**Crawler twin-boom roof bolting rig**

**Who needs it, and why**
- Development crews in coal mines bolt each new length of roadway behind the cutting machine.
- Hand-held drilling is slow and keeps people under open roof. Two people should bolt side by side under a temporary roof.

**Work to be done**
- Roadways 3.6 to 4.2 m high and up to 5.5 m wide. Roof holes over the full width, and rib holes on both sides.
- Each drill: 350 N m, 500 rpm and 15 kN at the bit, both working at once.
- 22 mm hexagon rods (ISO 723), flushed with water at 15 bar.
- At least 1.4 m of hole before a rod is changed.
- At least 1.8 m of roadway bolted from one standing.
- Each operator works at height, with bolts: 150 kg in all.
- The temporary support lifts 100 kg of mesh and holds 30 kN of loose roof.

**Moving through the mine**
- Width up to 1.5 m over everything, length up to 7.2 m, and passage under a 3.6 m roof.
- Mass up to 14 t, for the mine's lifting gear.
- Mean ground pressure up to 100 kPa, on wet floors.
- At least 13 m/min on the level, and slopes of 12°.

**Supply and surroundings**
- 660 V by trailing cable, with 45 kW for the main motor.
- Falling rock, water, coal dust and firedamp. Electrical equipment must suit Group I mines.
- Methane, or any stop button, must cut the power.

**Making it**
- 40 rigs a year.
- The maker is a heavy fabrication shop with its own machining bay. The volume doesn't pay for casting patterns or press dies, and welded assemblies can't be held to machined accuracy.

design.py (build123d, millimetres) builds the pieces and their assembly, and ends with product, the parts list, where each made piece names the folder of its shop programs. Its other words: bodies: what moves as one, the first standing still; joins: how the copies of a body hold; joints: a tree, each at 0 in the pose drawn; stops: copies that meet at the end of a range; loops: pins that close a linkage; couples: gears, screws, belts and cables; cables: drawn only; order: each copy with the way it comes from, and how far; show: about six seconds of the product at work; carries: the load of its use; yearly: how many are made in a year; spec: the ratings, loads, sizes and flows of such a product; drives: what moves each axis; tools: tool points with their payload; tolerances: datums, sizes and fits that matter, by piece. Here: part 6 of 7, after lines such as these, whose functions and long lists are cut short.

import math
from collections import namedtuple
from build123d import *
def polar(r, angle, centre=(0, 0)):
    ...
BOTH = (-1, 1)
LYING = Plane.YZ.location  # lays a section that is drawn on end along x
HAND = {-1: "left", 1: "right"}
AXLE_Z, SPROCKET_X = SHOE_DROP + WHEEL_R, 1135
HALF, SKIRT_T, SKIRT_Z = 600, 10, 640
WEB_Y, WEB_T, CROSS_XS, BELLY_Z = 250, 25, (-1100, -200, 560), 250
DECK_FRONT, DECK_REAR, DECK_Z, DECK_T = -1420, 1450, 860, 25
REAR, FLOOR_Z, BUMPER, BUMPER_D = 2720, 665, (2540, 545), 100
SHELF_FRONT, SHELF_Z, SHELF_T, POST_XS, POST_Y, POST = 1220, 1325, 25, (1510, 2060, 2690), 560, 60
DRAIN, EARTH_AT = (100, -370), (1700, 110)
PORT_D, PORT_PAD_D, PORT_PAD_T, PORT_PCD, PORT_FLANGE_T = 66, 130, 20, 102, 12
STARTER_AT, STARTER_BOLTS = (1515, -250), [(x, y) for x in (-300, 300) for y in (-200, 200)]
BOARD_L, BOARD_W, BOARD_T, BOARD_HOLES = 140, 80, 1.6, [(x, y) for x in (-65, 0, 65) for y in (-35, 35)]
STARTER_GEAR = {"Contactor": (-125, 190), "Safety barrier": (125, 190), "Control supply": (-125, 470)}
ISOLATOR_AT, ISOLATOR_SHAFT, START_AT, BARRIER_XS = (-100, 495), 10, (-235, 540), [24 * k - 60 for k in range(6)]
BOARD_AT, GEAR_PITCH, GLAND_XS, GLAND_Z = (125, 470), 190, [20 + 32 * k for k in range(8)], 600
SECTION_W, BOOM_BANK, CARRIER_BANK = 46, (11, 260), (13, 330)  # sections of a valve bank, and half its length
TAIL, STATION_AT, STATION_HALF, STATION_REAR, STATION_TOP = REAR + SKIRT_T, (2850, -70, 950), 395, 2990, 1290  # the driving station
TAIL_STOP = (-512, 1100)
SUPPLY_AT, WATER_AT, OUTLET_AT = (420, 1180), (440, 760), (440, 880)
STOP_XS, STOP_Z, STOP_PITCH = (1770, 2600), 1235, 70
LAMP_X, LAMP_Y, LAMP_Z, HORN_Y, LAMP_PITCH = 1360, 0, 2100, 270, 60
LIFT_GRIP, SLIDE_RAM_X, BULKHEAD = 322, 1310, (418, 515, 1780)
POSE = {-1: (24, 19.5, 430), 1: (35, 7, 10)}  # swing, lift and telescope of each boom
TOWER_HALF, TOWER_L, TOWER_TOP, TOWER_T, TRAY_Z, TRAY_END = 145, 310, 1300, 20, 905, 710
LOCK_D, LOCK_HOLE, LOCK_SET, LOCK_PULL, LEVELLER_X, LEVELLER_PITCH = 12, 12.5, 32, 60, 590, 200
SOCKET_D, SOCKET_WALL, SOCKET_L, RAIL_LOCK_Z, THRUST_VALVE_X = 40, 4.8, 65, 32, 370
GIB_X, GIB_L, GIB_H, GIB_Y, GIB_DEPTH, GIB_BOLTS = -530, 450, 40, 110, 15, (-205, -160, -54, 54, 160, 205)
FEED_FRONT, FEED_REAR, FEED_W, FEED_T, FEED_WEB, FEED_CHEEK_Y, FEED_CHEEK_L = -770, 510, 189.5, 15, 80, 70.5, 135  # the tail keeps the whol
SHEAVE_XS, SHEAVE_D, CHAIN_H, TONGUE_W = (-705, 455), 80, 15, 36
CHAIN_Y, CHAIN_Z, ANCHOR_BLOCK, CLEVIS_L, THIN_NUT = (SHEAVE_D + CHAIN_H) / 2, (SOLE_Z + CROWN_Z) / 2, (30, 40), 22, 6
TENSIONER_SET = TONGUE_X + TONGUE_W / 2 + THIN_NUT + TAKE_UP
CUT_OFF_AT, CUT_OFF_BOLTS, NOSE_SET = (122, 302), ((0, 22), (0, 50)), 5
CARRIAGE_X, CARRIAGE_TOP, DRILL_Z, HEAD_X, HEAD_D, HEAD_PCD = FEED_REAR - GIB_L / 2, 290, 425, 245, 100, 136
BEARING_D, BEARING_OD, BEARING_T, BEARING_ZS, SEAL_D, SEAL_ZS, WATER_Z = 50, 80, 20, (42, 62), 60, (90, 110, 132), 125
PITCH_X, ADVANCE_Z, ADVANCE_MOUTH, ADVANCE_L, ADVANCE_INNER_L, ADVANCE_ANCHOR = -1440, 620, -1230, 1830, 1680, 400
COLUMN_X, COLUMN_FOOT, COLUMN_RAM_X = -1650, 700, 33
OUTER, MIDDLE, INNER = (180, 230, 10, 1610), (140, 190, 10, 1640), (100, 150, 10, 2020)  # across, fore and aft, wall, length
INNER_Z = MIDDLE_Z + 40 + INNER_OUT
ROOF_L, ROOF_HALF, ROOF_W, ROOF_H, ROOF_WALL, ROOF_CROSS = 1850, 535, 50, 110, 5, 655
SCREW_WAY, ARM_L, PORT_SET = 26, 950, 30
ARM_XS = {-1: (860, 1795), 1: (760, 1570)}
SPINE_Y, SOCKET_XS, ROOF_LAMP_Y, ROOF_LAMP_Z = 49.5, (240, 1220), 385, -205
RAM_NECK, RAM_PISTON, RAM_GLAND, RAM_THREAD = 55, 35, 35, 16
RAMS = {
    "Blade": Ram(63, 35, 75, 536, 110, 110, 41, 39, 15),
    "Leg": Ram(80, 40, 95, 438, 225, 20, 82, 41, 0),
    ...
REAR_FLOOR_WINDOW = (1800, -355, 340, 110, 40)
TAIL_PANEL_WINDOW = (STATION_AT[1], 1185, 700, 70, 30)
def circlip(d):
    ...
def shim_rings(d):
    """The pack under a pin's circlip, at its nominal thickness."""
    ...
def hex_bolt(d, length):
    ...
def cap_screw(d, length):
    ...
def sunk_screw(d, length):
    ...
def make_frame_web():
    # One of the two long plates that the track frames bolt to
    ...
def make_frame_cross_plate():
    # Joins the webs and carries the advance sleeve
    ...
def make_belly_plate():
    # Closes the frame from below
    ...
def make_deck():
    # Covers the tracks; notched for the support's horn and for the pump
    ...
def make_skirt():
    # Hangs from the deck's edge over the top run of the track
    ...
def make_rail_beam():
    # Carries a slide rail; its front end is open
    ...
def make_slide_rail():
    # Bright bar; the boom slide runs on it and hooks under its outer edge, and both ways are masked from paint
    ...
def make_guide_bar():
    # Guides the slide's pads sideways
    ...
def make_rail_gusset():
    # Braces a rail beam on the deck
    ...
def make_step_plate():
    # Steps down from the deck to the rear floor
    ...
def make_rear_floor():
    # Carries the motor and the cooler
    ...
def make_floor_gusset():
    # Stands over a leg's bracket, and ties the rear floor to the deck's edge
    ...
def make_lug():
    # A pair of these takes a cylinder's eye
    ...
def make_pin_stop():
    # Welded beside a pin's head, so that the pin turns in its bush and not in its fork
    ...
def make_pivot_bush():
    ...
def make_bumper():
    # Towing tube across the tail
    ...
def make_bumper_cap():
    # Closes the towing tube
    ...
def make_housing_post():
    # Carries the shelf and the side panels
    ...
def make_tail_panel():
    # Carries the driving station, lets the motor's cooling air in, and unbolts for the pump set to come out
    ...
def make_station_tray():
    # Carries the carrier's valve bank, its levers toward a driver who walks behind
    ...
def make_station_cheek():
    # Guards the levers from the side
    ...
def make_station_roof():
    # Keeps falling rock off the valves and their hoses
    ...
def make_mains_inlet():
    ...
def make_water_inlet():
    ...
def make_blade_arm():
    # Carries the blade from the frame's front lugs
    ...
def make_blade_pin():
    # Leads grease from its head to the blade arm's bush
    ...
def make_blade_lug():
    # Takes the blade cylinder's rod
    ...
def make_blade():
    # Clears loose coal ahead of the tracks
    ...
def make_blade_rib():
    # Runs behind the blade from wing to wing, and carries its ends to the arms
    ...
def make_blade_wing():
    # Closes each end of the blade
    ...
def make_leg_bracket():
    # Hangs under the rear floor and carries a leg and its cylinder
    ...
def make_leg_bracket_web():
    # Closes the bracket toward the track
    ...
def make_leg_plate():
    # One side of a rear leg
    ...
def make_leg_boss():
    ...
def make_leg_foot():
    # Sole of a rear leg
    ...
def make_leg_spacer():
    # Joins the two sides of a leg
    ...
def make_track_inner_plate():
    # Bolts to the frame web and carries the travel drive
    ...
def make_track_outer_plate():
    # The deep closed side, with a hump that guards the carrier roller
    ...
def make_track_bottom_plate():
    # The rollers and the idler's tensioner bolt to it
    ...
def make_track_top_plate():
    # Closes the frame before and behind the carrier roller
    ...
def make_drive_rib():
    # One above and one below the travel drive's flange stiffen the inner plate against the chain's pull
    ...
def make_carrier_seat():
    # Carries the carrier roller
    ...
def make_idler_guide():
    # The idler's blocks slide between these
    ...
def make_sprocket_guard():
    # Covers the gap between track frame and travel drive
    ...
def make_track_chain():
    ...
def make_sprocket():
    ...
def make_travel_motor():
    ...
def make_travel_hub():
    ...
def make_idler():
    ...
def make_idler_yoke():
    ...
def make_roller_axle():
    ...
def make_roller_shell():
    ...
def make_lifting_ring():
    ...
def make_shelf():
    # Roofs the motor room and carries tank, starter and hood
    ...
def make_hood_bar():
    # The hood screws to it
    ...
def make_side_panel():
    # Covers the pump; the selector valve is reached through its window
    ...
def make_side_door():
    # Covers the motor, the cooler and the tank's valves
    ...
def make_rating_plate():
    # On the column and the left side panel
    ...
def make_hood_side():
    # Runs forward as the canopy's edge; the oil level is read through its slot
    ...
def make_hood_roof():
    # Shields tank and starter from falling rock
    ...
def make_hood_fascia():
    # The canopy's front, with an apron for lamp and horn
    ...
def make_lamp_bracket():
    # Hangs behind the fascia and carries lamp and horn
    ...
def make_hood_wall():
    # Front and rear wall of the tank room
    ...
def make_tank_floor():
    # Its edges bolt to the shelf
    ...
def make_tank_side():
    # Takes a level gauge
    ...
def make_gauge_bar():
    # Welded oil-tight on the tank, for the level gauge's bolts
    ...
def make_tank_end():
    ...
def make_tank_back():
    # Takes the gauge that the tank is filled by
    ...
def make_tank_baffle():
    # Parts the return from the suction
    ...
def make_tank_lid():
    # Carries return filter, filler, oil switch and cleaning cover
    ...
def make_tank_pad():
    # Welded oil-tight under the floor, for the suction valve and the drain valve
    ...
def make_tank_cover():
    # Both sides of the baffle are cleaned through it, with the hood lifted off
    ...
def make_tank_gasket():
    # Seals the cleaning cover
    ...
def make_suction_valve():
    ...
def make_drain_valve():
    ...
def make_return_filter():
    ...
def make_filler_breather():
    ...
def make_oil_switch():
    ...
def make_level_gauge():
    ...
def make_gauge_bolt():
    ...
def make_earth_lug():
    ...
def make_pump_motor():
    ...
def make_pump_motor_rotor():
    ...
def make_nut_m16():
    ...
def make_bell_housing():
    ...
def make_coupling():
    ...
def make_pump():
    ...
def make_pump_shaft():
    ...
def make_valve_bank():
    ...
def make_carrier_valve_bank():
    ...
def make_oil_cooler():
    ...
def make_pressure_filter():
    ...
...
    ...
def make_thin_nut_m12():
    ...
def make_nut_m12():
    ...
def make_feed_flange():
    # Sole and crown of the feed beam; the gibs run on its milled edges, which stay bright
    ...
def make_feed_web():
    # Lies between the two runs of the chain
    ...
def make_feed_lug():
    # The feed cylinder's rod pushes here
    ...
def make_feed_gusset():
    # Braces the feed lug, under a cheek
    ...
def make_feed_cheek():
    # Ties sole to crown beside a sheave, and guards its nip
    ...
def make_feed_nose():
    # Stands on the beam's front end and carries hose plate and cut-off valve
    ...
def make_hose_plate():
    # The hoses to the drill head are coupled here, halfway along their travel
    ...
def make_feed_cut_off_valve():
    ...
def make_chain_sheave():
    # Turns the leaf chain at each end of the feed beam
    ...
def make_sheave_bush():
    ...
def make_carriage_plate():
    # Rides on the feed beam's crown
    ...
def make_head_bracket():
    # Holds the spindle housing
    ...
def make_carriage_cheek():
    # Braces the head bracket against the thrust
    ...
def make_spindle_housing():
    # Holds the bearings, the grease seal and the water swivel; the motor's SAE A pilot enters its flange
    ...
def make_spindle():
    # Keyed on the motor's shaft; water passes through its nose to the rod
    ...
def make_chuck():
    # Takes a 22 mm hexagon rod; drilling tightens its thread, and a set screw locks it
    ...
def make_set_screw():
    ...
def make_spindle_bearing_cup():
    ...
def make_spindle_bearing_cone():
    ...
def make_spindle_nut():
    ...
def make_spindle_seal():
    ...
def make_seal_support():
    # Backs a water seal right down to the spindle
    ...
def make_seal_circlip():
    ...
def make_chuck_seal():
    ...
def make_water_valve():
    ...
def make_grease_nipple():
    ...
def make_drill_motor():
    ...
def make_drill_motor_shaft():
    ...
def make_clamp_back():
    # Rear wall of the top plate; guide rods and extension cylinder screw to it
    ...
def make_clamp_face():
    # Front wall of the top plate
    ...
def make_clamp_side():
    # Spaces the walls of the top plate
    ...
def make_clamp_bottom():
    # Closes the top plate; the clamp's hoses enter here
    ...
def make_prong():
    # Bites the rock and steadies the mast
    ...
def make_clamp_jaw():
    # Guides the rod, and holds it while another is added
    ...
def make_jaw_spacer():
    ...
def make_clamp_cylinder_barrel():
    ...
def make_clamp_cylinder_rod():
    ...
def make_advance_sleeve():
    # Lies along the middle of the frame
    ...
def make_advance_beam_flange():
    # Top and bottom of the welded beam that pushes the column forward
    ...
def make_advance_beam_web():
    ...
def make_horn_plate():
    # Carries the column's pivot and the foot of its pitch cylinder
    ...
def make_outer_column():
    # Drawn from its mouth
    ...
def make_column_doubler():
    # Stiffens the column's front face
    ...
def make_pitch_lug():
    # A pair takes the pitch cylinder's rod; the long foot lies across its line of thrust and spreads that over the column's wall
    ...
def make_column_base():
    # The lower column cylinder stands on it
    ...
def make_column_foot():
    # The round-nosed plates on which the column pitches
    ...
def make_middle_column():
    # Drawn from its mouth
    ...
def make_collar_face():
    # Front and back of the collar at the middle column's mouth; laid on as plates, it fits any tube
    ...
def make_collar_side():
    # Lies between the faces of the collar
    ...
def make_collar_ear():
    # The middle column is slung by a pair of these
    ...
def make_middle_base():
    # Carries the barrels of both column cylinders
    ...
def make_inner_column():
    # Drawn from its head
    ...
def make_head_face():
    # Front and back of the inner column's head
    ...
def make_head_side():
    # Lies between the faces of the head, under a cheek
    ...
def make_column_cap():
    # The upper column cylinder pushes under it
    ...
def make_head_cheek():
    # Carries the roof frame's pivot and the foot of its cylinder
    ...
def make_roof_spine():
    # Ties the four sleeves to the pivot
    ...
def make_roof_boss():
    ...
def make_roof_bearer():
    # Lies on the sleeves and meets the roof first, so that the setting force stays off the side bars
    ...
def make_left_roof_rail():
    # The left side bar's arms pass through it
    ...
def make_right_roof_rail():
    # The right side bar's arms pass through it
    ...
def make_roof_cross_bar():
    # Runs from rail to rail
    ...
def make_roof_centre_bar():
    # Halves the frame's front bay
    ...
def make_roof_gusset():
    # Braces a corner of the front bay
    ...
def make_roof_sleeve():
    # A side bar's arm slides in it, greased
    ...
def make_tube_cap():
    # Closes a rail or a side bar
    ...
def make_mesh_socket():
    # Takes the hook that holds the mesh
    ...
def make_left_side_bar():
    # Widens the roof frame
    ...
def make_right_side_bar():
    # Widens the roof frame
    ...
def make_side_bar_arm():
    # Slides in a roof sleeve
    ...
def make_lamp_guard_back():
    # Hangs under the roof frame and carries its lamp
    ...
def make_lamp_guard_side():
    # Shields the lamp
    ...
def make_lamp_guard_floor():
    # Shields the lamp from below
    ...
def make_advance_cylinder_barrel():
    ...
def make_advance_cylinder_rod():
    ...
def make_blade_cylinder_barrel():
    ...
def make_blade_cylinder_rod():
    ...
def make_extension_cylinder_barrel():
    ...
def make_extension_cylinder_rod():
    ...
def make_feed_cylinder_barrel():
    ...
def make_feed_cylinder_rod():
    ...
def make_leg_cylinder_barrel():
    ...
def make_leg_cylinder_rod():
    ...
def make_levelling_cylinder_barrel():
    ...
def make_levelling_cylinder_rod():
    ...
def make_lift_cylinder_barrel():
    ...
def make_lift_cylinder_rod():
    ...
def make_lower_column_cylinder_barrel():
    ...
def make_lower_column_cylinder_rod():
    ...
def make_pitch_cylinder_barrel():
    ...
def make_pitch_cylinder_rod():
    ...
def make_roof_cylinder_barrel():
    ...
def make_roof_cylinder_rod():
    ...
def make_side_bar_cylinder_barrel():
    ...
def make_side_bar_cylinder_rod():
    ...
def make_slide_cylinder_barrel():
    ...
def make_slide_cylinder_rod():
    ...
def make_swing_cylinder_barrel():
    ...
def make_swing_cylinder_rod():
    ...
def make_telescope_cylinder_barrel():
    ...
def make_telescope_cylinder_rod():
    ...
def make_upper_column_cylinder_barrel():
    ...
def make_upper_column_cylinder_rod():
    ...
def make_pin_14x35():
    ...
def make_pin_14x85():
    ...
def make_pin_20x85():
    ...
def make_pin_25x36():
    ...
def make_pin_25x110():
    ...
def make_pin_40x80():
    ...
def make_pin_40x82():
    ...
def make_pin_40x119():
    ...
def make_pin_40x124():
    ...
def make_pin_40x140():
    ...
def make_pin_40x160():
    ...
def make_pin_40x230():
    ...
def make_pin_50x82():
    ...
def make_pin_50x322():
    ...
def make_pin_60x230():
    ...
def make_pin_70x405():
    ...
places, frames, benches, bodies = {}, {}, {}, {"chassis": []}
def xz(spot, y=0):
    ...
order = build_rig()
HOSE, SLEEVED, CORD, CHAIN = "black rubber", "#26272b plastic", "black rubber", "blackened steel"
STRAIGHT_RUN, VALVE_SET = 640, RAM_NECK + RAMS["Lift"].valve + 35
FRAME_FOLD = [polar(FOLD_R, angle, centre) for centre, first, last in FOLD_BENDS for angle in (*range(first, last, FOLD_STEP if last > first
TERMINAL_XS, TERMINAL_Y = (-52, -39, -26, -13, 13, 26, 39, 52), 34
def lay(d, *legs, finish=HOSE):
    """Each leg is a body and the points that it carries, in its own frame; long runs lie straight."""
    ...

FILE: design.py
def to_valve(name, kind, *before):
    """The last leg to a cylinder's valve block."""
    ram = RAMS[kind]
    x, z = RAM_NECK + 50, ram.tube / 2 + 28
    return f"{name} barrel", *before, (x - 12, 0, z + 30), (x, 0, z)


def in_starter(*points):
    return "chassis", *[(x + STARTER_AT[0], y + STARTER_AT[1], z + SHELF_Z) for x, y, z in points]


def terminal(k, row=1):
    """From a terminal on the upper or lower edge of the stop board."""
    x, z = BOARD_AT[0] + TERMINAL_XS[k], BOARD_AT[1] + row * TERMINAL_Y
    return (x, 268 - BOARD_T, z), (x, 250, z + row * 12)


def from_board(k):
    """Out through gland k: the lamps from the board, the stop loop and the sensors from the safety barrier."""
    x = GLAND_XS[k]
    u = STARTER_GEAR["Safety barrier"][0] + BARRIER_XS[k - 3]
    start = terminal(k) if k < 3 else ((u, 195, 265), (u, 195, 300), (x, 195, 500))
    return in_starter(*start, (x, 228, GLAND_Z - 35), (x, 270, GLAND_Z), (x, 280, GLAND_Z), (x, 335, GLAND_Z), (x, 345, GLAND_Z))


def down_from_board(k):
    x = STARTER_AT[0] + GLAND_XS[k]
    return from_board(k), ("chassis", (x, 170, 1840), (x, 180, SHELF_Z), (x, 175, 1285))


def over_slide(s, k, d):
    """A line's free loop on the deck, and its way up through the slide to a boom's bulkhead."""
    z, x = DECK_Z + 19 + 32 * k, 760 + 40 * k
    return (("chassis", (1420, s * 290, z + 130), (1000, s * 300, z), (-250, s * 300, z), (-350, s * 200, z), (-250, s * 100, z)),
            ("slide", (x - 160, s * 130, z), (x, s * 195, 1080), (x + 5, s * 195, 1250), (x + 5, s * 200, 1430), (x - 20, s * 300, 1570 + 20 * k), (600, s * (430 + d), 1750 + 15 * k), (BULKHEAD[0] + 70, s * 470, 1765 + 10 * k)))


def along_boom(s, off=0):
    """From the bulkhead, in a hanging loop, to the platform's console."""
    sag = (RAMS["Telescope"].stroke - POSE[s][2]) * 0.7
    return (("slide", (BULKHEAD[0] + 70, s * 470, 1780 + off), (BULKHEAD[0], s * BULKHEAD[1], 1780 + off), (295, s * 610, 1700)),
            (f"{HAND[s]} post", (-280, s * (235 + off), 1500), (-380, s * (280 + off), 1240), (-786, s * (270 + off), 1500 - sag)),
            (f"{HAND[s]} platform", (1300, s * (260 + off), -500 + (POSE[s][2] < 200) * 250), (1090, s * (250 + off), 0), (1010, s * (220 + off), 450), (960, s * (120 + off), 800), (800, s * (20 + off), 980)))


def through_tail(k):
    """From section k of the carrier's valve bank, or from an end plate, in through the tail panel."""
    x, y, z = STATION_AT[0] - 30, STATION_AT[1] + SECTION_W * (k - CARRIER_BANK[0] // 2), TAIL_PANEL_WINDOW[1]
    return (x, y, STATION_AT[2] + (160 if 0 <= k < CARRIER_BANK[0] else 120)), (x - 18, y, z - 25), (TAIL, y, z), (2620, y, z)


def from_carrier_valve(k):
    """From section k, past the motor and down through the rear floor."""
    down, y = 1940 - 36 * k, REAR_FLOOR_WINDOW[1]
    return "chassis", *through_tail(k), (2520 - 22 * k, y + 6 * k, 1060 + 12 * k), (2150 - 15 * k, y, 880 + 28 * k), (down, y, FLOOR_Z + 150), (down, y, SKIRT_Z - 10)


def through_frame(y, z, fold_y=None):
    """Under the rear floor, then forward through the cross plates. A line to the roof support has its fold at fold_y."""
    front, middle, rear = ((x, y, z) for x in CROSS_XS)
    fold = [(u, fold_y, v) for u, v in FRAME_FOLD] if fold_y else []
    return "chassis", (1610, -290, z - 150), (1380, y / 2, z - 50), (1100, y, z), rear, middle, *fold, front


def lay_power_unit():
    lay(62, ("chassis", (2070, 330, SHELF_Z - PORT_PAD_T - 130), (2066, 330, 1135), (1975, 332, 985), (1800, 322, 925), (1570, 300, 905), (1425, 175, 895), (1410, 95, 890)))  # suction, DN50
    lay(32, ("chassis", (1410, -95, 890), (1410, -130, 895), (1430, -215, 1020), (1470, -80, 1150), (1620, 200, 1200), (1680, 330, 1245), (1680, 365, 1250)))  # pump to filter
    lay(32, ("chassis", (1735, 400, 1240), (1765, 395, 1235), (1890, 250, 1170), (1920, -200, 1170), (1930, -472, 1230)))  # filter to selector
    lay(25, ("chassis", (1930, -500, 1130), (1935, -500, 1090), (2050, -460, 1010), (2450, -420, 1100), *through_tail(-0.9)[::-1]))  # selector to the carrier's valves
    lay(25, ("chassis", *through_tail(12.9), (2545, 275, 1100), (2540, 430, 930), (2540, 440, 860)))  # their return
    lay(38, ("chassis", (2160, 440, 860), (2160, 440, 900), (2020, 450, 1080), (1830, 450, 1170), (1800, 430, SHELF_Z), (1770, 330, 1950), (1885, 290, 2130), (2150, 450, 2100),
             (2390, 510, 2080), (2475, 380, 2075), (2480, 335, 2075)))  # cooler to return filter
    lay(32, ("chassis", (TAIL, *WATER_AT), (2630, *WATER_AT)))  # water in, through the cooler to the drills
    lay(19, ("chassis", (2630, WATER_AT[0], 815), (2655, WATER_AT[0], 822), (2700, *OUTLET_AT), (TAIL, *OUTLET_AT)))  # warm water out, whether or not a drill runs
    lay(38, ("chassis", (REAR + SKIRT_T, *SUPPLY_AT), (2600, *SUPPLY_AT), (2200, 220, 1130), (1700, 240, 1120), (1500, 260, 1280), (1495, 260, 1360), (1495, 250, 1880), (1495, 60, 2055), (1495, -70, 2055)), finish=CORD)
    lay(32, ("chassis", (1645, -70, 2055), (1645, 60, 2055), (1660, 255, 1880), (1720, 260, 1380), (1800, 180, 1235), (1960, 20, 1215), (2010, 0, 1205)), finish=CORD)
    lay(9, ("chassis", (1610, 50, 1420), (1610, 80, 1410), (1620, 108, 1345), (EARTH_AT[0] - 38, EARTH_AT[1], SHELF_Z + 5.5)), finish="green plastic")  # earth bond, starter box to frame
    y, top, low = ISOLATOR_AT[0], ISOLATOR_AT[1] + 90, ISOLATOR_AT[1] - 90
    for u in (-45, 0, 45):  # the three phases: to the isolator, to the contactor, to the motor's bushings
        lay(10, in_starter((-125 + u, 60, 623), (-125 + u, 45, 595), (-125 + u, y - u + 45, 610), (-170, y - u + 5, 622), (-193, y - u, top)), finish=CORD)
        lay(10, in_starter((-193, y - u, low), (-190, y - u, low - 50), (-125 + u, 40, 110), (-125 + u, 110, 66), (-125 + u, 185, 66), (-125 + u, 205, 90)), finish=CORD)
        lay(10, in_starter((-125 + u, 205, 290), (-125 + u, 190, 325), (-90 + u, 100, 350 - u / 3), (110 + u, 60, 450 - u / 3), (125 + u, 60, 590), (125 + u, 60, 623)), finish=CORD)
    for u in (-45, 45):  # the control supply lies behind the isolator and its fuses
        lay(4, in_starter((-193, y - u, low), (-180, y - u + 15, low - 30), (-150 + u, 60, 370), (-125 + u, 195, 362), (-125 + u, 215, 385)), finish=CORD)
    for k, ends in enumerate([*[terminal(k) for k in range(3, 8)], terminal(6, -1)]):  # the barrier's five contacts, and its supply
        x = STARTER_GEAR["Safety barrier"][0] + BARRIER_XS[k]
        lay(5, in_starter(*ends, (ends[1][0], 222, ends[1][2] - 20), (x, 235, 350), (x, 260, 290), (x, 260, 265)), finish=CORD)
    lay(6, in_starter(*terminal(0, -1), (20, 225, 430), (-20, 215, 560), (-65, 215, 585), (-80, 215, 555)), finish=CORD)  # 24 V
    lay(6, in_starter(*terminal(5, -1), (60, 245, 350), (-10, 240, 260), (-45, 240, 250)), finish=CORD)  # contactor coil
    lay(6, in_starter(*terminal(7, -1), (120, 0, 400), (-100, -225, 530), (-263, *START_AT)), finish=CORD)  # start button
    lay(9, from_board(0), ("chassis", (1500, 135, 1960), (1430, 60, 2080), (1385, 0, LAMP_Z), (LAMP_X + 10, LAMP_Y, LAMP_Z), (LAMP_X, LAMP_Y, LAMP_Z)), finish=CORD)
    lay(6, in_starter(*terminal(2), (60, 180, 570), (0, 70, 615), (0, 60, 648)), finish=CORD)  # the horn, by the terminal chamber
    lay(18, in_starter((-305, -130, 700), (-345, -110, 695)), ("chassis", (1165, -120, 1960), (1230, 150, 1970), (1325, HORN_Y, 2010), (LAMP_X - 20, HORN_Y, LAMP_Z - 5)), finish=CORD)
    lay(9, from_board(6), ("chassis", (1727, 170, 2000), (1720, 370, 2240), (1650, 400, 2270)), finish=CORD)  # methane sensor
    lay(9, from_board(7), ("chassis", (1775, 160, 1990), (1885, 180, 2120), (2040, 0, 2160), (2100, -230, 2120), (2100, -250, 2065)), finish=CORD)  # oil switch

    def button(x, s):
        return (x, s * 520, STOP_Z), (x, s * 570, STOP_Z), (x, s * HALF, STOP_Z)

    front, rear = STOP_XS
    lay(9, *down_from_board(5), ("chassis", (1710, 60, 1265), (1760, -400, 1250), *button(front, -1)), finish=CORD)
    lay(9, ("chassis", *button(front, -1)[::-1], (1850, -430, 1270), (2500, -440, 1260), *button(rear, -1)), finish=CORD)
    tail = (REAR - 80, *TAIL_STOP), (REAR - 20, *TAIL_STOP), (TAIL, *TAIL_STOP)
    lay(9, ("chassis", *button(rear, -1)[::-1], (2590, -490, 1160), *tail), finish=CORD)
    lay(9, ("chassis", *tail[::-1], (2610, -460, 1180), (rear, -400, 1260), (rear, 400, 1260), *button(rear, 1)), finish=CORD)
    lay(9, ("chassis", *button(rear, 1)[::-1], (2520, 470, 1260), (1850, 480, 1260), *button(front, 1)), finish=CORD)


def lay_carrier():
    for k, s in enumerate(BOTH):
        hand = HAND[s]
        lay(20, from_carrier_valve(k), ("chassis", (1960 - 36 * k, s * 300 - 100, 560 - 150 * k)) if s < 0 else ("chassis", (1930, -260, 460), (1960, 260, 460), (1930, 430, 560)), to_valve(f"{hand} leg", "Leg"))
        lay(25, from_carrier_valve(2 + k), ("chassis", (1700, -260, 400 - 40 * k), (1400, s * 60, 340), (1260, s * 150, AXLE_Z), (SPROCKET_X + 90, s * 155, AXLE_Z)))
        lay(20, *([from_carrier_valve(4)] if s < 0 else []), through_frame(s * 185, 535), ("chassis", (-1140, s * 183, 545)), to_valve(f"{hand} blade", "Blade"))  # one section, teed under the floor
    lay(20, from_carrier_valve(5), ("chassis", (1640, -290, 440), (1380, -40, 560), (900, 0, 680), (600, 0, 677), (380, 0, 676), (325, 0, 675), (295, 0, ADVANCE_Z + 38)))
    lay(20, from_carrier_valve(6), through_frame(150, 580, 150), ("chassis", (-1175, 120, 640), (-1180, 105, 860), (-1130, 90, 1060)), to_valve("pitch", "Pitch", (90, -20, 180)))
    lay(20, ("chassis", *through_tail(7), (2400, -230, 1225), (1900, -300, 1215), (1500, -290, 1200), (1290, -90, 1100), (SLIDE_RAM_X - 100, 0, 1030), (SLIDE_RAM_X - 105, 0, 995.5)))

    def up_column(off):
        return (("chassis", (-1205, -133, 590 + off), (-1290, -110, 740 + off)), ("column", (-1420 + off, -105, 900), (-1415 + off, -100, 1060), (-1470 + off, -88, 1365), (-1491 + off, -60, 1780), (-1505 + off, -50, 2300)),
                ("middle column", (COLUMN_X + 135 + off, -40, 2810)), ("inner column", (COLUMN_X + 135 + off, -20, 3700), (COLUMN_X + 150 + off, 0, 4000)))

    lay(40, from_carrier_valve(8), through_frame(-150, 560, -145), *up_column(0), ("roof frame", (1660, 0, -90), (1530, 0, -20), (1000, 0, -10)), finish=SLEEVED)
    for k in range(9, 13):  # upper stage, roof tilt and both side bars join the lower stage's lines in its sleeve
        lay(16, ("chassis", *through_tail(k), (2540 - 20 * (k - 8), 0, 1175), from_carrier_valve(8)[5]))
    for s in BOTH:  # to the base of each side bar's cylinder
        x, y = ARM_XS[s][0], -s * (ROOF_HALF - ROOF_W - PORT_SET)
        lay(16, ("roof frame", (1000, 0, -10), (950, -s * 12, 20), (925, -s * 55, 32), (918, -s * 150, 0), (x + 10, y * 0.75, -25), (x, y + s * 15, -20), (x, y, 12), (x, y, 30)))
    lay(9, *down_from_board(1), ("chassis", (1570, 60, 1240), (1620, -330, 1000), (1655, -320, SKIRT_Z)), through_frame(-165, 595, -205), *up_column(28),
        ("roof frame", (1650, 110, -120), (1000, 300, -40), (ROOF_CROSS + 60, ROOF_LAMP_Y, ROOF_LAMP_Z), (ROOF_CROSS + 10, ROOF_LAMP_Y, ROOF_LAMP_Z), (ROOF_CROSS - 4, ROOF_LAMP_Y, ROOF_LAMP_Z)), finish=CORD)
    lay(16, ("inner column", (COLUMN_X + 135, -20, 3500), (COLUMN_X + 60, -120, 3560), (COLUMN_X - 200, -125, 3640)), to_valve("roof tilt", "Roof", (50, -40, 130)))
    for y, d in ((7, 16), (-10, 8)):  # the lower stage, by the foot of its rod, and the pilot line that tells the thrust valves its pressure
        lay(d, ("column", (-1420, -105, 900), (-1500, -82, 840), (-1515, -80, 720), (-1545, -70, 620), (-1590, y - 15, 615), (COLUMN_X + 45, y, 670), (COLUMN_X + 42, y, 705), (COLUMN_X + 20, y, 728),
                (COLUMN_X - COLUMN_RAM_X + 18, y, 732)))
    lay(8, ("chassis", (1890, -490, 1130), (1860, -470, 1050), (1700, -392, 820), (1690, -392, SKIRT_Z - 10)), through_frame(-155, 522)[:-1],
        ("chassis", xz(FRAME_FOLD[0], -145)))  # that pilot line, out of the sleeve behind its fold and on to the booms' pressure lines
    top = INNER_Z + INNER[3]
    lay(16, ("inner column", (COLUMN_X + 150, 0, 4000), (COLUMN_X + 95, 0, top + 70), (COLUMN_X, 0, top + 82), (COLUMN_X - 40, 0, top + 30), (COLUMN_X - 38, 0, top - 10), (COLUMN_X - 15, 0, top - 50),
             (COLUMN_X + COLUMN_RAM_X - 20, 0, top - 55)))  # the upper stage, by the head of its rod

def lay_boom(s):
    hand = HAND[s]
    post, deck, mast, beam, carriage = (f"{hand} {name}" for name in ("post", "platform", "mast", "feed beam", "carriage"))
    lay(25, ("chassis", (1870, -500, 1190 + 25 * s), (1830, -495, 1185 + 25 * s), (1640, -180 + 200 * s, 1120 + 20 * s)), *over_slide(s, 0, 25))  # pressure
    lay(25, ("chassis", (2500, 385, 805 + 0 * s), (2470, 330, 840 + 15 * s), (2200, 265, 900 + 15 * s), (1800, 255, 1040 + 15 * s), *([(1660, 0, 1080)] if s < 0 else [])), *over_slide(s, 1, 25))  # return
    lay(19, ("chassis", (2070, 440 + 30 * s, 760), (2030, 440 + 30 * s, 762), (1750, 380 + 30 * s, 800), *([(1600, 150, 715), (1560, -200, 780)] if s < 0 else [(1540, 380, 980)])), *over_slide(s, 2, 19))  # water
    lay(60, *along_boom(s), (deck, (TRAY_END, 0, 985), (625, 0, 985)), finish=SLEEVED)
    lay(9, *down_from_board(3 + (s > 0)), ("chassis", (1560, 110 + 130 * s, 1230)), *over_slide(s, 3, 9)[:1], over_slide(s, 3, 9)[1][:-1], *along_boom(s, 36)[:2], along_boom(s, 36)[2][:-1],
        (deck, (800, s * 60, 1000), (690, s * 55, 1020), (650, s * 20, 1130), (690, 0, 1180), (TRAY_END, 0, 1180), (TRAY_END + TOWER_T, 0, 1180)), finish=CORD)
    bulkhead = (BULKHEAD[0] + 70, s * 470, BULKHEAD[2])
    lay(20, ("slide", bulkhead, (600, s * 470, 1700), (900, s * 380, 1500), (920, s * 150, 1380)), (f"{hand} swing barrel", (105, s * 90, 78), (105, s * 22, 78)))
    lay(20, ("slide", bulkhead, (570, s * 410, 1830), (600, s * 300, 1840)), (f"{hand} boom", (60, 0, 100), (-20, 0, 60), (-95, 0, 55), (-170, 0, 57), (-215, 0, 55), (-230, 0, 39)))
    for k, which in ((-s, "inner"), (s, "outer")):
        lay(16, ("slide", bulkhead, (560, s * 420, 1720), (570, s * 290 + k * 12, 1600)), (post, (40, k * 20, 1515), (-110, k * 20, 1490)),
            (f"{hand} {which} lift barrel", (VALVE_SET - 10, k * 85, 82), (VALVE_SET, k * 22, 74)))
    lay(60, (deck, (492, -s * 85, 986), (490, -s * 130, 980), (480, -s * 290, 800), (456, -s * 310, 473), (335, -s * 310, 166), (130, -s * 310, 76), (-82, -s * 310, 197), (-186, -s * 300, 512)),
        (beam, (400, -s * 250, -70), (385, -s * 215, 60), (320, -s * 175, 150)), finish=SLEEVED)  # it ends in a guide on the feed beam, so that its loop gives the feed's stroke
    lay(36, (beam, (320, -s * 175, 150), (265, -s * 172, 182), (200, -s * 175, 195), (-300, -s * 165, 280), (-520, -s * 156, 300), (-590, -s * 156, 305)), finish=SLEEVED)
    lay(36, (beam, (-560, -s * 156, 470), (-500, -s * 156, 472), (-300, -s * 156, 505)), (carriage, (110, -s * 150, 640), (400, -s * 140, 650), (530, -s * 70, 560), (HEAD_X + 225, 0, 490), (HEAD_X + 175, 0, 488)), finish=SLEEVED)
    lay(14, (beam, (FEED_FRONT + NOSE_SET + 90, -s * CUT_OFF_AT[0], 345), (-640, -s * 124, 350), (-605, -s * 128, 400), (-600, -s * 150, 440)))  # the feed's oil, through the cut-off valve
    lay(30, (f"{hand} top plate", (-825, 0, 90), (-825, 0, 0), (-810, -s * 30, -310)),  # the clamp's loop hangs deep enough for the extension's whole stroke
        (beam, (-700, -s * 50, -590), (-460, -s * 70, -690), (-220, -s * 120, -570), (-40, -s * 195, -260), (60, -s * 225, 10), (170, -s * 215, 125), (320, -s * 175, 150)), finish=SLEEVED)
    lay(20, (deck, (135, -s * 85, 986), (135, -s * 120, 980), (150, -s * 200, 850), (170, -s * 139, 720), (225, -s * 20, 640), (255, s * 60, 400), (215, s * 55, 200), (105, s * 15, 185), (0, 0, 250), (-168, 0, 254)),
        (f"{hand} wrist", (-400, -s * 40, 310), (-630, -s * 25, 350), (-694, -s * 18, 430), (-688, -s * 18, 485)))
    lay(16, (deck, (181, -s * 85, 986), (181, -s * 120, 980), (190, -s * 190, 860), (190, -s * 139, 750), (110, -s * 30, 780), (10, 0, 830), (-110, 0, 800), (-150, 0, 747)))
    lay(25, (deck, (411, -s * 85, 986), (411, -s * 125, 982), (400, -s * 195, 920), (380, -s * 160, 866), (THRUST_VALVE_X, -s * 115, 863)))  # extension, feed and pilot, to the thrust valve and back
    lay(16, (deck, (595, -s * 85, 986), (595, -s * 120, 980), (550, -s * 190, 900), (470, -s * 150, 830), (485, -s * 80, 850), (LEVELLER_X - 35, -s * 70, 868)))
    lay(16, (deck, (LEVELLER_X, -s * 70, TRAY_Z - 62), (585, -s * 70, 800), (500, -s * 100, 650), (450, -s * 76, 420)), (f"{hand} levelling barrel", (385, s * 72, 0), (335, s * 75, 54), (170, s * 60, 95), (110, s * 22, 90)))
    for y, end in ((0, (20, 118)), (-16, (-28, 114))):  # feed and extension cylinders: their lines leave the sleeve low in its loop
        lay(14, (deck, (-82, -s * 310, 197), (-186, -s * 300, 512)), (mast, (400, -s * 250, -70), (395, -s * 215, 50), (425, -s * 150, 100), (440 + s * y, y - s * 50, 120), (395, y, 125), (345, y, 125), (300, *end)))
    for k, which in ((-s, "inner"), (s, "outer")):
        lay(10, (f"{hand} top plate", (-825, 0, 90), (-825, k * 15, 130)), (f"{hand} {which} jaw barrel", (50, 0, -k * 20)))
    lay(14, (carriage, (400, -s * 140, 650), (260, -s * 70, 640), (135, -s * 8, 595), (HEAD_X - WATER_Z, 0, DRILL_Z + HEAD_D / 2 + 55)))  # water
    for x, k in zip(SHEAVE_XS, BOTH):  # leaf chains BL 544 from the mast, round the beam's sheaves, to the carriage; drawn as round cords
        y, clevis = s * CHAIN_Y, k * (TENSIONER_SET + CLEVIS_L)
        wrap = [(x + k * u, -s * v, CHAIN_Z) for v, u in (polar(CHAIN_Y, a) for a in range(0, 181, 30))]
        lay(CHAIN_H, (mast, (GIB_X + clevis, -y, CHAIN_Z)), (beam, (x - k * 3, -y, CHAIN_Z), *wrap, (x - k * 3, y, CHAIN_Z)), (carriage, (CARRIAGE_X + clevis, y, CHAIN_Z)), finish=CHAIN)


lay_power_unit()
lay_carrier()
for hand_sign in BOTH:
    lay_boom(hand_sign)


def copies(name, shape):
    return [place * shape for place in places[name]]


if __name__ == "__main__":
    assembly = Compound(children=[
        *copies("Frame web", make_frame_web()),  # Frame web
        *copies("Frame cross plate", make_frame_cross_plate()),  # Frame cross plate
        *copies("Belly plate", make_belly_plate()),  # Belly plate
        *copies("Deck", make_deck()),  # Deck
        *copies("Skirt", make_skirt()),  # Skirt
        *copies("Rail beam", LYING * make_rail_beam()),  # Rail beam
        *copies("Slide rail", make_slide_rail()),  # Slide rail
        *copies("Guide bar", make_guide_bar()),  # Guide bar
        *copies("Rail gusset", make_rail_gusset()),  # Rail gusset
        *copies("Step plate", make_step_plate()),  # Step plate
        *copies("Rear floor", make_rear_floor()),  # Rear floor
        *copies("Floor gusset", make_floor_gusset()),  # Floor gusset
        *copies("Lug", make_lug()),  # Lug
        *copies("Pin stop", make_pin_stop()),  # Pin stop
        *copies("Pivot bush", make_pivot_bush()),  # Pivot bush
        *copies("Bumper", LYING * make_bumper()),  # Bumper
        *copies("Bumper cap", make_bumper_cap()),  # Bumper cap
        *copies("Housing post", make_housing_post()),  # Housing post
        *copies("Tail panel", make_tail_panel()),  # Tail panel
        *copies("Station tray", make_station_tray()),  # Station tray
        *copies("Station cheek", make_station_cheek()),  # Station cheek
        *copies("Station roof", make_station_roof()),  # Station roof
        *copies("Mains inlet", make_mains_inlet()),  # Mains inlet
        *copies("Water inlet", make_water_inlet()),  # Water inlet
        *copies("Water outlet", make_water_inlet()),  # Water outlet
        *copies("Blade arm", make_blade_arm()),  # Blade arm
        *copies("Blade pin", make_blade_pin()),  # Blade pin
        *copies("Blade lug", make_blade_lug()),  # Blade lug
        *copies("Blade", make_blade()),  # Blade
        *copies("Blade rib", make_blade_rib()),  # Blade rib
        *copies("Blade wing", make_blade_wing()),  # Blade wing
        *copies("Leg bracket", make_leg_bracket()),  # Leg bracket
        *copies("Leg bracket web", make_leg_bracket_web()),  # Leg bracket web
        *copies("Leg plate", make_leg_plate()),  # Leg plate
        *copies("Leg boss", make_leg_boss()),  # Leg boss
        *copies("Leg foot", make_leg_foot()),  # Leg foot
        *copies("Leg spacer", make_leg_spacer()),  # Leg spacer
        *copies("Track inner plate", make_track_inner_plate()),  # Track inner plate
        *copies("Track outer plate", make_track_outer_plate()),  # Track outer plate
        *copies("Track bottom plate", make_track_bottom_plate()),  # Track bottom plate
        *copies("Track top plate", make_track_top_plate()),  # Track top plate
        *copies("Drive rib", make_drive_rib()),  # Drive rib
        *copies("Carrier seat", make_carrier_seat()),  # Carrier seat
        *copies("Idler guide", make_idler_guide()),  # Idler guide
        *copies("Sprocket guard", make_sprocket_guard()),  # Sprocket guard
        *copies("Track chain", make_track_chain()),  # Track chain
        *copies("Sprocket", make_sprocket()),  # Sprocket
        *copies("Travel motor", make_travel_motor()),  # Travel motor
        *copies("Travel hub", make_travel_hub()),  # Travel hub
        *copies("Idler", make_idler()),  # Idler
        *copies("Idler yoke", make_idler_yoke()),  # Idler yoke
        *copies("Roller axle", make_roller_axle()),  # Roller axle
        *copies("Roller shell", make_roller_shell()),  # Roller shell
        *copies("Lifting ring", make_lifting_ring()),  # Lifting ring
        *copies("Shelf", make_shelf()),  # Shelf
        *copies("Hood bar", make_hood_bar()),  # Hood bar
        *copies("Side panel", make_side_panel()),  # Side panel
        *copies("Side door", make_side_door()),  # Side door
        *copies("Rating plate", make_rating_plate()),  # Rating plate
        *copies("Hood side", make_hood_side()),  # Hood side
        *copies("Hood roof", make_hood_roof()),  # Hood roof
        *copies("Hood fascia", make_hood_fascia()),  # Hood fascia
        *copies("Lamp bracket", make_lamp_bracket()),  # Lamp bracket
        *copies("Hood wall", make_hood_wall()),  # Hood wall
        *copies("Tank floor", make_tank_floor()),  # Tank floor
        *copies("Tank side", make_tank_side()),  # Tank side
        *copies("Gauge bar", make_gauge_bar()),  # Gauge bar
        *copies("Tank end", make_tank_end()),  # Tank end
        *copies("Tank back", make_tank_back()),  # Tank back
        *copies("Tank baffle", make_tank_baffle()),  # Tank baffle
        *copies("Tank lid", make_tank_lid()),  # Tank lid
        *copies("Tank pad", make_tank_pad()),  # Tank pad
        *copies("Tank cover", make_tank_cover()),  # Tank cover
        *copies("Tank gasket", make_tank_gasket()),  # Tank gasket
        *copies("Suction valve", make_suction_valve()),  # Suction valve
        *copies("Drain valve", make_drain_valve()),  # Drain valve
        *copies("Return filter", make_return_filter()),  # Return filter
        *copies("Filler breather", make_filler_breather()),  # Filler breather
        *copies("Oil switch", make_oil_switch()),  # Oil switch
        *copies("Level gauge", make_level_gauge()),  # Level gauge
        *copies("Gauge bolt", make_gauge_bolt()),  # Gauge bolt
        *copies("Earth lug", make_earth_lug()),  # Earth lug
        *copies("Pump motor", make_pump_motor()),  # Pump motor
        *copies("Pump motor rotor", make_pump_motor_rotor()),  # Pump motor rotor
        *copies("Nut M16", make_nut_m16()),  # Nut M16
        *copies("Bell housing", make_bell_housing()),  # Bell housing
        *copies("Coupling", make_coupling()),  # Coupling
        *copies("Pump", make_pump()),  # Pump
        *copies("Pump shaft", make_pump_shaft()),  # Pump shaft
        *copies("Valve bank", make_valve_bank()),  # Valve bank
        *copies("Carrier valve bank", make_carrier_valve_bank()),  # Carrier valve bank
        *copies("Oil cooler", make_oil_cooler()),  # Oil cooler
        *copies("Pressure filter", make_pressure_filter()),  # Pressure filter
        *copies("Selector valve", make_selector_valve()),  # Selector valve
        *copies("Starter box", make_starter_box()),  # Starter box
        *copies("Starter door", make_starter_door()),  # Starter door
        *copies("Sight glass", make_sight_glass()),  # Sight glass
        *copies("Contactor", make_contactor()),  # Contactor
        *copies("Isolator", make_isolator()),  # Isolator
        *copies("Safety barrier", make_safety_barrier()),  # Safety barrier
        *copies("Control supply", make_control_supply()),  # Control supply
        *copies("Stop board", make_stop_board()),  # Stop board
        *copies("Stop button", make_stop_button()),  # Stop button
        *copies("Lamp", make_lamp()),  # Lamp
        *copies("Horn", make_horn()),  # Horn
        *copies("Methane sensor", make_methane_sensor()),  # Methane sensor
        *copies("Slide base", make_slide_base()),  # Slide base
        *copies("Slide packer", make_slide_packer()),  # Slide packer
        *copies("Slide pad", make_slide_pad()),  # Slide pad
        *copies("Keeper block", make_keeper_block()),  # Keeper block
        *copies("Keeper", make_keeper()),  # Keeper
        *copies("Keeper liner", make_keeper_liner()),  # Keeper liner
        *copies("Slide lug", make_slide_lug()),  # Slide lug
        *copies("Slide front wall", make_slide_front_wall()),  # Slide front wall
        *copies("Slide rear wall", make_slide_rear_wall()),  # Slide rear wall
        *copies("Swing anchor", make_swing_anchor()),  # Swing anchor
        *copies("Slide rib", make_slide_rib()),  # Slide rib
        *copies("Slide yoke", make_slide_yoke()),  # Slide yoke
        *copies("Slide side", make_slide_side()),  # Slide side
        *copies("Hose bulkhead", make_hose_bulkhead()),  # Hose bulkhead
        *copies("King seat", make_king_seat()),  # King seat
        *copies("Slide stringer", make_slide_stringer()),  # Slide stringer
        *copies("King boss", make_king_boss()),  # King boss
        *copies("Pivot boss", make_pivot_boss()),  # Pivot boss
        *copies("Thrust washer", make_thrust_washer()),  # Thrust washer
        *copies("Main bush", make_main_bush()),  # Main bush
        *copies("King washer", make_king_washer()),  # King washer
        *copies("King bush", make_king_bush()),  # King bush
        *copies("Swing lever", make_swing_lever()),  # Swing lever
        *copies("Post cheek", make_post_cheek()),  # Post cheek
        *copies("Post doubler", make_post_doubler()),  # Post doubler
        *copies("Post diaphragm", make_post_diaphragm()),  # Post diaphragm
        *copies("Post front", make_post_front()),  # Post front
        *copies("Post back", make_post_back()),  # Post back
        *copies("Outer boom", LYING * make_outer_boom()),  # Outer boom
        *copies("Mouth frame", make_mouth_frame()),  # Mouth frame
        *copies("Box doubler", make_box_doubler()),  # Box doubler
        *copies("Inner boom flange", make_inner_boom_flange()),  # Inner boom flange
        *copies("Inner boom web", make_inner_boom_web()),  # Inner boom web
        *copies("Boom ear", make_boom_ear()),  # Boom ear
        *copies("Collar plate", make_collar_plate()),  # Collar plate
        *copies("Collar strap", make_collar_strap()),  # Collar strap
        *copies("Pin boss", make_pin_boss()),  # Pin boss
        *copies("Tip plate", make_tip_plate()),  # Tip plate
        *copies("Mouth pad", make_mouth_pad()),  # Mouth pad
        *copies("Tail pad", make_tail_pad()),  # Tail pad
        *copies("Pad shim", make_pad_shim()),  # Pad shim
        *copies("Wide mouth pad", make_wide_mouth_pad()),  # Wide mouth pad
        *copies("Wide tail pad", make_wide_tail_pad()),  # Wide tail pad
        *copies("Wide pad shim", make_wide_pad_shim()),  # Wide pad shim
        *copies("Platform cheek", make_platform_cheek()),  # Platform cheek
        *copies("Platform front", make_platform_front()),  # Platform front
        *copies("Hinge ear", make_hinge_ear()),  # Hinge ear
        *copies("Platform edge", make_platform_edge()),  # Platform edge
        *copies("Platform floor", make_platform_floor()),  # Platform floor
        *copies("Platform belly", make_platform_belly()),  # Platform belly
        *copies("Post guard", make_post_guard()),  # Post guard
        *copies("Platform tube", make_platform_tube()),  # Platform tube
        *copies("Platform back", make_platform_back()),  # Platform back
        *copies("Tower front", make_tower_front()),  # Tower front
        *copies("Tower side", make_tower_side()),  # Tower side
        *copies("Valve tray", make_valve_tray()),  # Valve tray
        *copies("Self-levelling valve", make_self_levelling_valve()),  # Self-levelling valve
        *copies("Thrust valve", make_thrust_valve()),  # Thrust valve
        *copies("Tray gusset", make_tray_gusset()),  # Tray gusset
        *copies("Console end", make_console_end()),  # Console end
        *copies("Console hood", LYING * make_console_hood()),  # Console hood
        *copies("Flap arm", make_flap_arm()),  # Flap arm
        *copies("Flap lock pin", make_flap_lock_pin()),  # Flap lock pin
        *copies("Rail lock pin", make_flap_lock_pin()),  # Rail lock pin
        *copies("Flap bearer", make_flap_bearer()),  # Flap bearer
        *copies("Flap rib", make_flap_rib()),  # Flap rib
        *copies("Flap tread", make_flap_tread()),  # Flap tread
        *copies("Rail socket", make_rail_socket()),  # Rail socket
        *copies("Rail post", make_rail_post()),  # Rail post
        *copies("Rail rung", make_rail_rung()),  # Rail rung
        *copies("Rail hoop", make_rail_hoop()),  # Rail hoop
        *copies("Rail plug", make_rail_plug()),  # Rail plug
        *copies("Tilt actuator", make_tilt_actuator()),  # Tilt actuator
        *copies("Tilt actuator shaft", make_tilt_actuator_shaft()),  # Tilt actuator shaft
        *copies("Wrist disc", make_wrist_disc()),  # Wrist disc
        *copies("Wrist web", make_wrist_web()),  # Wrist web
        *copies("Wrist seat", make_wrist_seat()),  # Wrist seat
        *copies("Turn actuator", make_turn_actuator()),  # Turn actuator
        *copies("Turn actuator shaft", make_turn_actuator_shaft()),  # Turn actuator shaft
        *copies("Mast cradle", make_mast_cradle()),  # Mast cradle
        *copies("Mast floor", make_mast_floor()),  # Mast floor
        *copies("Mast wall", make_mast_wall()),  # Mast wall
        *copies("Mast end", make_mast_end()),  # Mast end
        *copies("Guide sleeve", make_guide_sleeve()),  # Guide sleeve
        *copies("Guide bush", make_guide_bush()),  # Guide bush
        *copies("Guide rod", make_guide_rod()),  # Guide rod
        *copies("Gib", make_gib()),  # Gib
        *copies("Chain anchor", make_chain_anchor()),  # Chain anchor
        *copies("Anchor block", make_anchor_block()),  # Anchor block
        *copies("Chain tensioner", make_chain_tensioner()),  # Chain tensioner
        *copies("Thin nut M12", make_thin_nut_m12()),  # Thin nut M12
        *copies("Nut M12", make_nut_m12()),  # Nut M12
        *copies("Feed flange", make_feed_flange()),  # Feed flange
        *copies("Feed web", make_feed_web()),  # Feed web
        *copies("Feed lug", make_feed_lug()),  # Feed lug
        *copies("Feed gusset", make_feed_gusset()),  # Feed gusset
        *copies("Feed cheek", make_feed_cheek()),  # Feed cheek
        *copies("Feed nose", make_feed_nose()),  # Feed nose
        *copies("Hose plate", make_hose_plate()),  # Hose plate
        *copies("Feed cut-off valve", make_feed_cut_off_valve()),  # Feed cut-off valve
        *copies("Chain sheave", make_chain_sheave()),  # Chain sheave
        *copies("Sheave bush", make_sheave_bush()),  # Sheave bush
        *copies("Carriage plate", make_carriage_plate()),  # Carriage plate
        *copies("Head bracket", make_head_bracket()),  # Head bracket
        *copies("Carriage cheek", make_carriage_cheek()),  # Carriage cheek
        *copies("Spindle housing", make_spindle_housing()),  # Spindle housing
        *copies("Spindle", make_spindle()),  # Spindle
        *copies("Chuck", make_chuck()),  # Chuck
        *copies("Set screw", make_set_screw()),  # Set screw
        *copies("Spindle bearing cup", make_spindle_bearing_cup()),  # Spindle bearing cup
        *copies("Spindle bearing cone", make_spindle_bearing_cone()),  # Spindle bearing cone
        *copies("Spindle nut", make_spindle_nut()),  # Spindle nut
        *copies("Spindle seal", make_spindle_seal()),  # Spindle seal
        *copies("Water seal", make_spindle_seal()),  # Water seal
        *copies("Seal support", make_seal_support()),  # Seal support
        *copies("Seal circlip", make_seal_circlip()),  # Seal circlip
        *copies("Chuck seal", make_chuck_seal()),  # Chuck seal
        *copies("Water valve", make_water_valve()),  # Water valve
        *copies("Grease nipple", make_grease_nipple()),  # Grease nipple
        *copies("Drill motor", make_drill_motor()),  # Drill motor
        *copies("Drill motor shaft", make_drill_motor_shaft()),  # Drill motor shaft
        *copies("Clamp back", make_clamp_back()),  # Clamp back
        *copies("Clamp face", make_clamp_face()),  # Clamp face
        *copies("Clamp side", make_clamp_side()),  # Clamp side
        *copies("Clamp bottom", make_clamp_bottom()),  # Clamp bottom
        *copies("Prong", make_prong()),  # Prong
        *copies("Clamp jaw", make_clamp_jaw()),  # Clamp jaw
        *copies("Jaw spacer", make_jaw_spacer()),  # Jaw spacer
        *copies("Clamp cylinder barrel", make_clamp_cylinder_barrel()),  # Clamp cylinder barrel
        *copies("Clamp cylinder rod", make_clamp_cylinder_rod()),  # Clamp cylinder rod
        *copies("Advance sleeve", LYING * make_advance_sleeve()),  # Advance sleeve
        *copies("Advance beam flange", make_advance_beam_flange()),  # Advance beam flange
        *copies("Advance beam web", make_advance_beam_web()),  # Advance beam web
        *copies("Horn plate", make_horn_plate()),  # Horn plate
        *copies("Outer column", LYING * make_outer_column()),  # Outer column
        *copies("Column doubler", make_column_doubler()),  # Column doubler
        *copies("Pitch lug", make_pitch_lug()),  # Pitch lug
        *copies("Column base", make_column_base()),  # Column base
        *copies("Column foot", make_column_foot()),  # Column foot
        *copies("Middle column", LYING * make_middle_column()),  # Middle column
        *copies("Collar face", make_collar_face()),  # Collar face
        *copies("Collar side", make_collar_side()),  # Collar side
        *copies("Collar ear", make_collar_ear()),  # Collar ear
        *copies("Middle base", make_middle_base()),  # Middle base
        *copies("Inner column", LYING * make_inner_column()),  # Inner column
        *copies("Head face", make_head_face()),  # Head face
        *copies("Head side", make_head_side()),  # Head side
        *copies("Column cap", make_column_cap()),  # Column cap
        *copies("Head cheek", make_head_cheek()),  # Head cheek
        *copies("Roof spine", make_roof_spine()),  # Roof spine
        *copies("Roof boss", make_roof_boss()),  # Roof boss
        *copies("Roof bearer", LYING * make_roof_bearer()),  # Roof bearer
        *copies("Left roof rail", LYING * make_left_roof_rail()),  # Left roof rail
        *copies("Right roof rail", LYING * make_right_roof_rail()),  # Right roof rail
        *copies("Roof cross bar", LYING * make_roof_cross_bar()),  # Roof cross bar
        *copies("Roof centre bar", LYING * make_roof_centre_bar()),  # Roof centre bar
        *copies("Roof gusset", make_roof_gusset()),  # Roof gusset
        *copies("Roof sleeve", make_roof_sleeve()),  # Roof sleeve
        *copies("Tube cap", make_tube_cap()),  # Tube cap
        *copies("Mesh socket", make_mesh_socket()),  # Mesh socket
        *copies("Left side bar", LYING * make_left_side_bar()),  # Left side bar
        *copies("Right side bar", LYING * make_right_side_bar()),  # Right side bar
        *copies("Side bar arm", make_side_bar_arm()),  # Side bar arm
        *copies("Lamp guard back", make_lamp_guard_back()),  # Lamp guard back
        *copies("Lamp guard side", make_lamp_guard_side()),  # Lamp guard side
        *copies("Lamp guard floor", make_lamp_guard_floor()),  # Lamp guard floor
        *copies("Advance cylinder barrel", make_advance_cylinder_barrel()),  # Advance cylinder barrel
        *copies("Advance cylinder rod", make_advance_cylinder_rod()),  # Advance cylinder rod
        *copies("Blade cylinder barrel", make_blade_cylinder_barrel()),  # Blade cylinder barrel
        *copies("Blade cylinder rod", make_blade_cylinder_rod()),  # Blade cylinder rod
        *copies("Extension cylinder barrel", make_extension_cylinder_barrel()),  # Extension cylinder barrel
        *copies("Extension cylinder rod", make_extension_cylinder_rod()),  # Extension cylinder rod
        *copies("Feed cylinder barrel", make_feed_cylinder_barrel()),  # Feed cylinder barrel
        *copies("Feed cylinder rod", make_feed_cylinder_rod()),  # Feed cylinder rod
        *copies("Leg cylinder barrel", make_leg_cylinder_barrel()),  # Leg cylinder barrel
        *copies("Leg cylinder rod", make_leg_cylinder_rod()),  # Leg cylinder rod
        *copies("Levelling cylinder barrel", make_levelling_cylinder_barrel()),  # Levelling cylinder barrel
        *copies("Levelling cylinder rod", make_levelling_cylinder_rod()),  # Levelling cylinder rod
        *copies("Lift cylinder barrel", make_lift_cylinder_barrel()),  # Lift cylinder barrel
        *copies("Lift cylinder rod", make_lift_cylinder_rod()),  # Lift cylinder rod
        *copies("Lower column cylinder barrel", make_lower_column_cylinder_barrel()),  # Lower column cylinder barrel
        *copies("Lower column cylinder rod", make_lower_column_cylinder_rod()),  # Lower column cylinder rod
        *copies("Pitch cylinder barrel", make_pitch_cylinder_barrel()),  # Pitch cylinder barrel
        *copies("Pitch cylinder rod", make_pitch_cylinder_rod()),  # Pitch cylinder rod
        *copies("Roof cylinder barrel", make_roof_cylinder_barrel()),  # Roof cylinder barrel
        *copies("Roof cylinder rod", make_roof_cylinder_rod()),  # Roof cylinder rod
        *copies("Side bar cylinder barrel", make_side_bar_cylinder_barrel()),  # Side bar cylinder barrel
        *copies("Side bar cylinder rod", make_side_bar_cylinder_rod()),  # Side bar cylinder rod
        *copies("Slide cylinder barrel", make_slide_cylinder_barrel()),  # Slide cylinder barrel
        *copies("Slide cylinder rod", make_slide_cylinder_rod()),  # Slide cylinder rod
        *copies("Swing cylinder barrel", make_swing_cylinder_barrel()),  # Swing cylinder barrel
        *copies("Swing cylinder rod", make_swing_cylinder_rod()),  # Swing cylinder rod
        *copies("Telescope cylinder barrel", make_telescope_cylinder_barrel()),  # Telescope cylinder barrel

        *copies("Telescope cylinder rod", make_telescope_cylinder_rod()),  # Telescope cylinder rod
        *copies("Upper column cylinder barrel", make_upper_column_cylinder_barrel()),  # Upper column cylinder barrel
        *copies("Upper column cylinder rod", make_upper_column_cylinder_rod()),  # Upper column cylinder rod
        *copies("Cap screw M3x8", cap_screw(3, 8)),  # Cap screw M3x8
        *copies("Cap screw M5x16", cap_screw(5, 16)),  # Cap screw M5x16
        *copies("Painted cap screw M8x20", cap_screw(8, 20)),  # Painted cap screw M8x20
        *copies("Cap screw M8x20", cap_screw(8, 20)),  # Cap screw M8x20
        *copies("Cap screw M8x30", cap_screw(8, 30)),  # Cap screw M8x30
        *copies("Cap screw M10x25", cap_screw(10, 25)),  # Cap screw M10x25
        *copies("Cap screw M10x40", cap_screw(10, 40)),  # Cap screw M10x40
        *copies("Cap screw M10x55", cap_screw(10, 55)),  # Cap screw M10x55
        *copies("Cap screw M10x80", cap_screw(10, 80)),  # Cap screw M10x80
        *copies("Cap screw M12x30", cap_screw(12, 30)),  # Cap screw M12x30
        *copies("Cap screw M12x40", cap_screw(12, 40)),  # Cap screw M12x40
        *copies("Unpainted cap screw M16x45", cap_screw(16, 45)),  # Unpainted cap screw M16x45
        *copies("Cap screw M16x45", cap_screw(16, 45)),  # Cap screw M16x45
        *copies("Cap screw M16x60", cap_screw(16, 60)),  # Cap screw M16x60
        *copies("Cap screw M20x45", cap_screw(20, 45)),  # Cap screw M20x45
        *copies("Cap screw with thread lock M16x30", cap_screw(16, 30)),  # Cap screw with thread lock M16x30
        *copies("Circlip 14", circlip(14)),  # Circlip 14
        *copies("Circlip 20", circlip(20)),  # Circlip 20
        *copies("Circlip 25", circlip(25)),  # Circlip 25
        *copies("Circlip 40", circlip(40)),  # Circlip 40
        *copies("Circlip 50", circlip(50)),  # Circlip 50
        *copies("Circlip 60", circlip(60)),  # Circlip 60
        *copies("Circlip 70", circlip(70)),  # Circlip 70
        *copies("Shim ring 14", shim_rings(14)),  # Shim ring 14
        *copies("Shim ring 20", shim_rings(20)),  # Shim ring 20
        *copies("Shim ring 25", shim_rings(25)),  # Shim ring 25
        *copies("Shim ring 40", shim_rings(40)),  # Shim ring 40
        *copies("Shim ring 50", shim_rings(50)),  # Shim ring 50
        *copies("Shim ring 60", shim_rings(60)),  # Shim ring 60
        *copies("Shim ring 70", shim_rings(70)),  # Shim ring 70
        *copies("Hex bolt M8x18", hex_bolt(8, 18)),  # Hex bolt M8x18
        *copies("Hex bolt M8x30", hex_bolt(8, 30)),  # Hex bolt M8x30
        *copies("Hex bolt M10x25", hex_bolt(10, 25)),  # Hex bolt M10x25
        *copies("Hex bolt M12x30", hex_bolt(12, 30)),  # Hex bolt M12x30
        *copies("Hex bolt M16x45", hex_bolt(16, 45)),  # Hex bolt M16x45
        *copies("Hex bolt M16x55", hex_bolt(16, 55)),  # Hex bolt M16x55
        *copies("Hex bolt M16x70", hex_bolt(16, 70)),  # Hex bolt M16x70
        *copies("Hex bolt M20x50", hex_bolt(20, 50)),  # Hex bolt M20x50
        *copies("Pin 14x35", make_pin_14x35()),  # Pin 14x35
        *copies("Pin 14x85", make_pin_14x85()),  # Pin 14x85
        *copies("Pin 20x85", make_pin_20x85()),  # Pin 20x85
        *copies("Pin 25x36", make_pin_25x36()),  # Pin 25x36
        *copies("Pin 25x110", make_pin_25x110()),  # Pin 25x110
        *copies("Pin 40x80", make_pin_40x80()),  # Pin 40x80
        *copies("Pin 40x82", make_pin_40x82()),  # Pin 40x82
        *copies("Pin 40x119", make_pin_40x119()),  # Pin 40x119
        *copies("Pin 40x124", make_pin_40x124()),  # Pin 40x124
        *copies("Pin 40x140", make_pin_40x140()),  # Pin 40x140
        *copies("Pin 40x160", make_pin_40x160()),  # Pin 40x160
        *copies("Pin 40x230", make_pin_40x230()),  # Pin 40x230
        *copies("Pin 50x82", make_pin_50x82()),  # Pin 50x82
        *copies("Pin 50x322", make_pin_50x322()),  # Pin 50x322
        *copies("Pin 60x230", make_pin_60x230()),  # Pin 60x230
        *copies("Pin 70x405", make_pin_70x405()),  # Pin 70x405
        *copies("Sunk screw M8x16", sunk_screw(8, 16)),  # Sunk screw M8x16
        *copies("Sunk screw M8x25", sunk_screw(8, 25)),  # Sunk screw M8x25
    ])


# ---------------------------------------------------------------- the product
S355, S235, C45, CRMO, SHAFT = "structural steel S355", "mild steel S235", "steel C45", "alloy steel 42CrMo4", "hardened shaft steel"
WEAR, BRONZE, FR4, STAINLESS, NBR = "wear steel 450 HB", "phosphor bronze", "FR4", "stainless steel 304", "rubber NBR"
YELLOW, DARK, GREY, BLACK, RED, STEEL, ZINC = "#f5a300 paint", "#45464b paint", "#85858a paint", "#1b1c20 paint", "#e02010 paint", "ground steel", "zinc steel"


def made(folder, material, finish):
    return {"folder": folder, "material": material, "finish": finish}
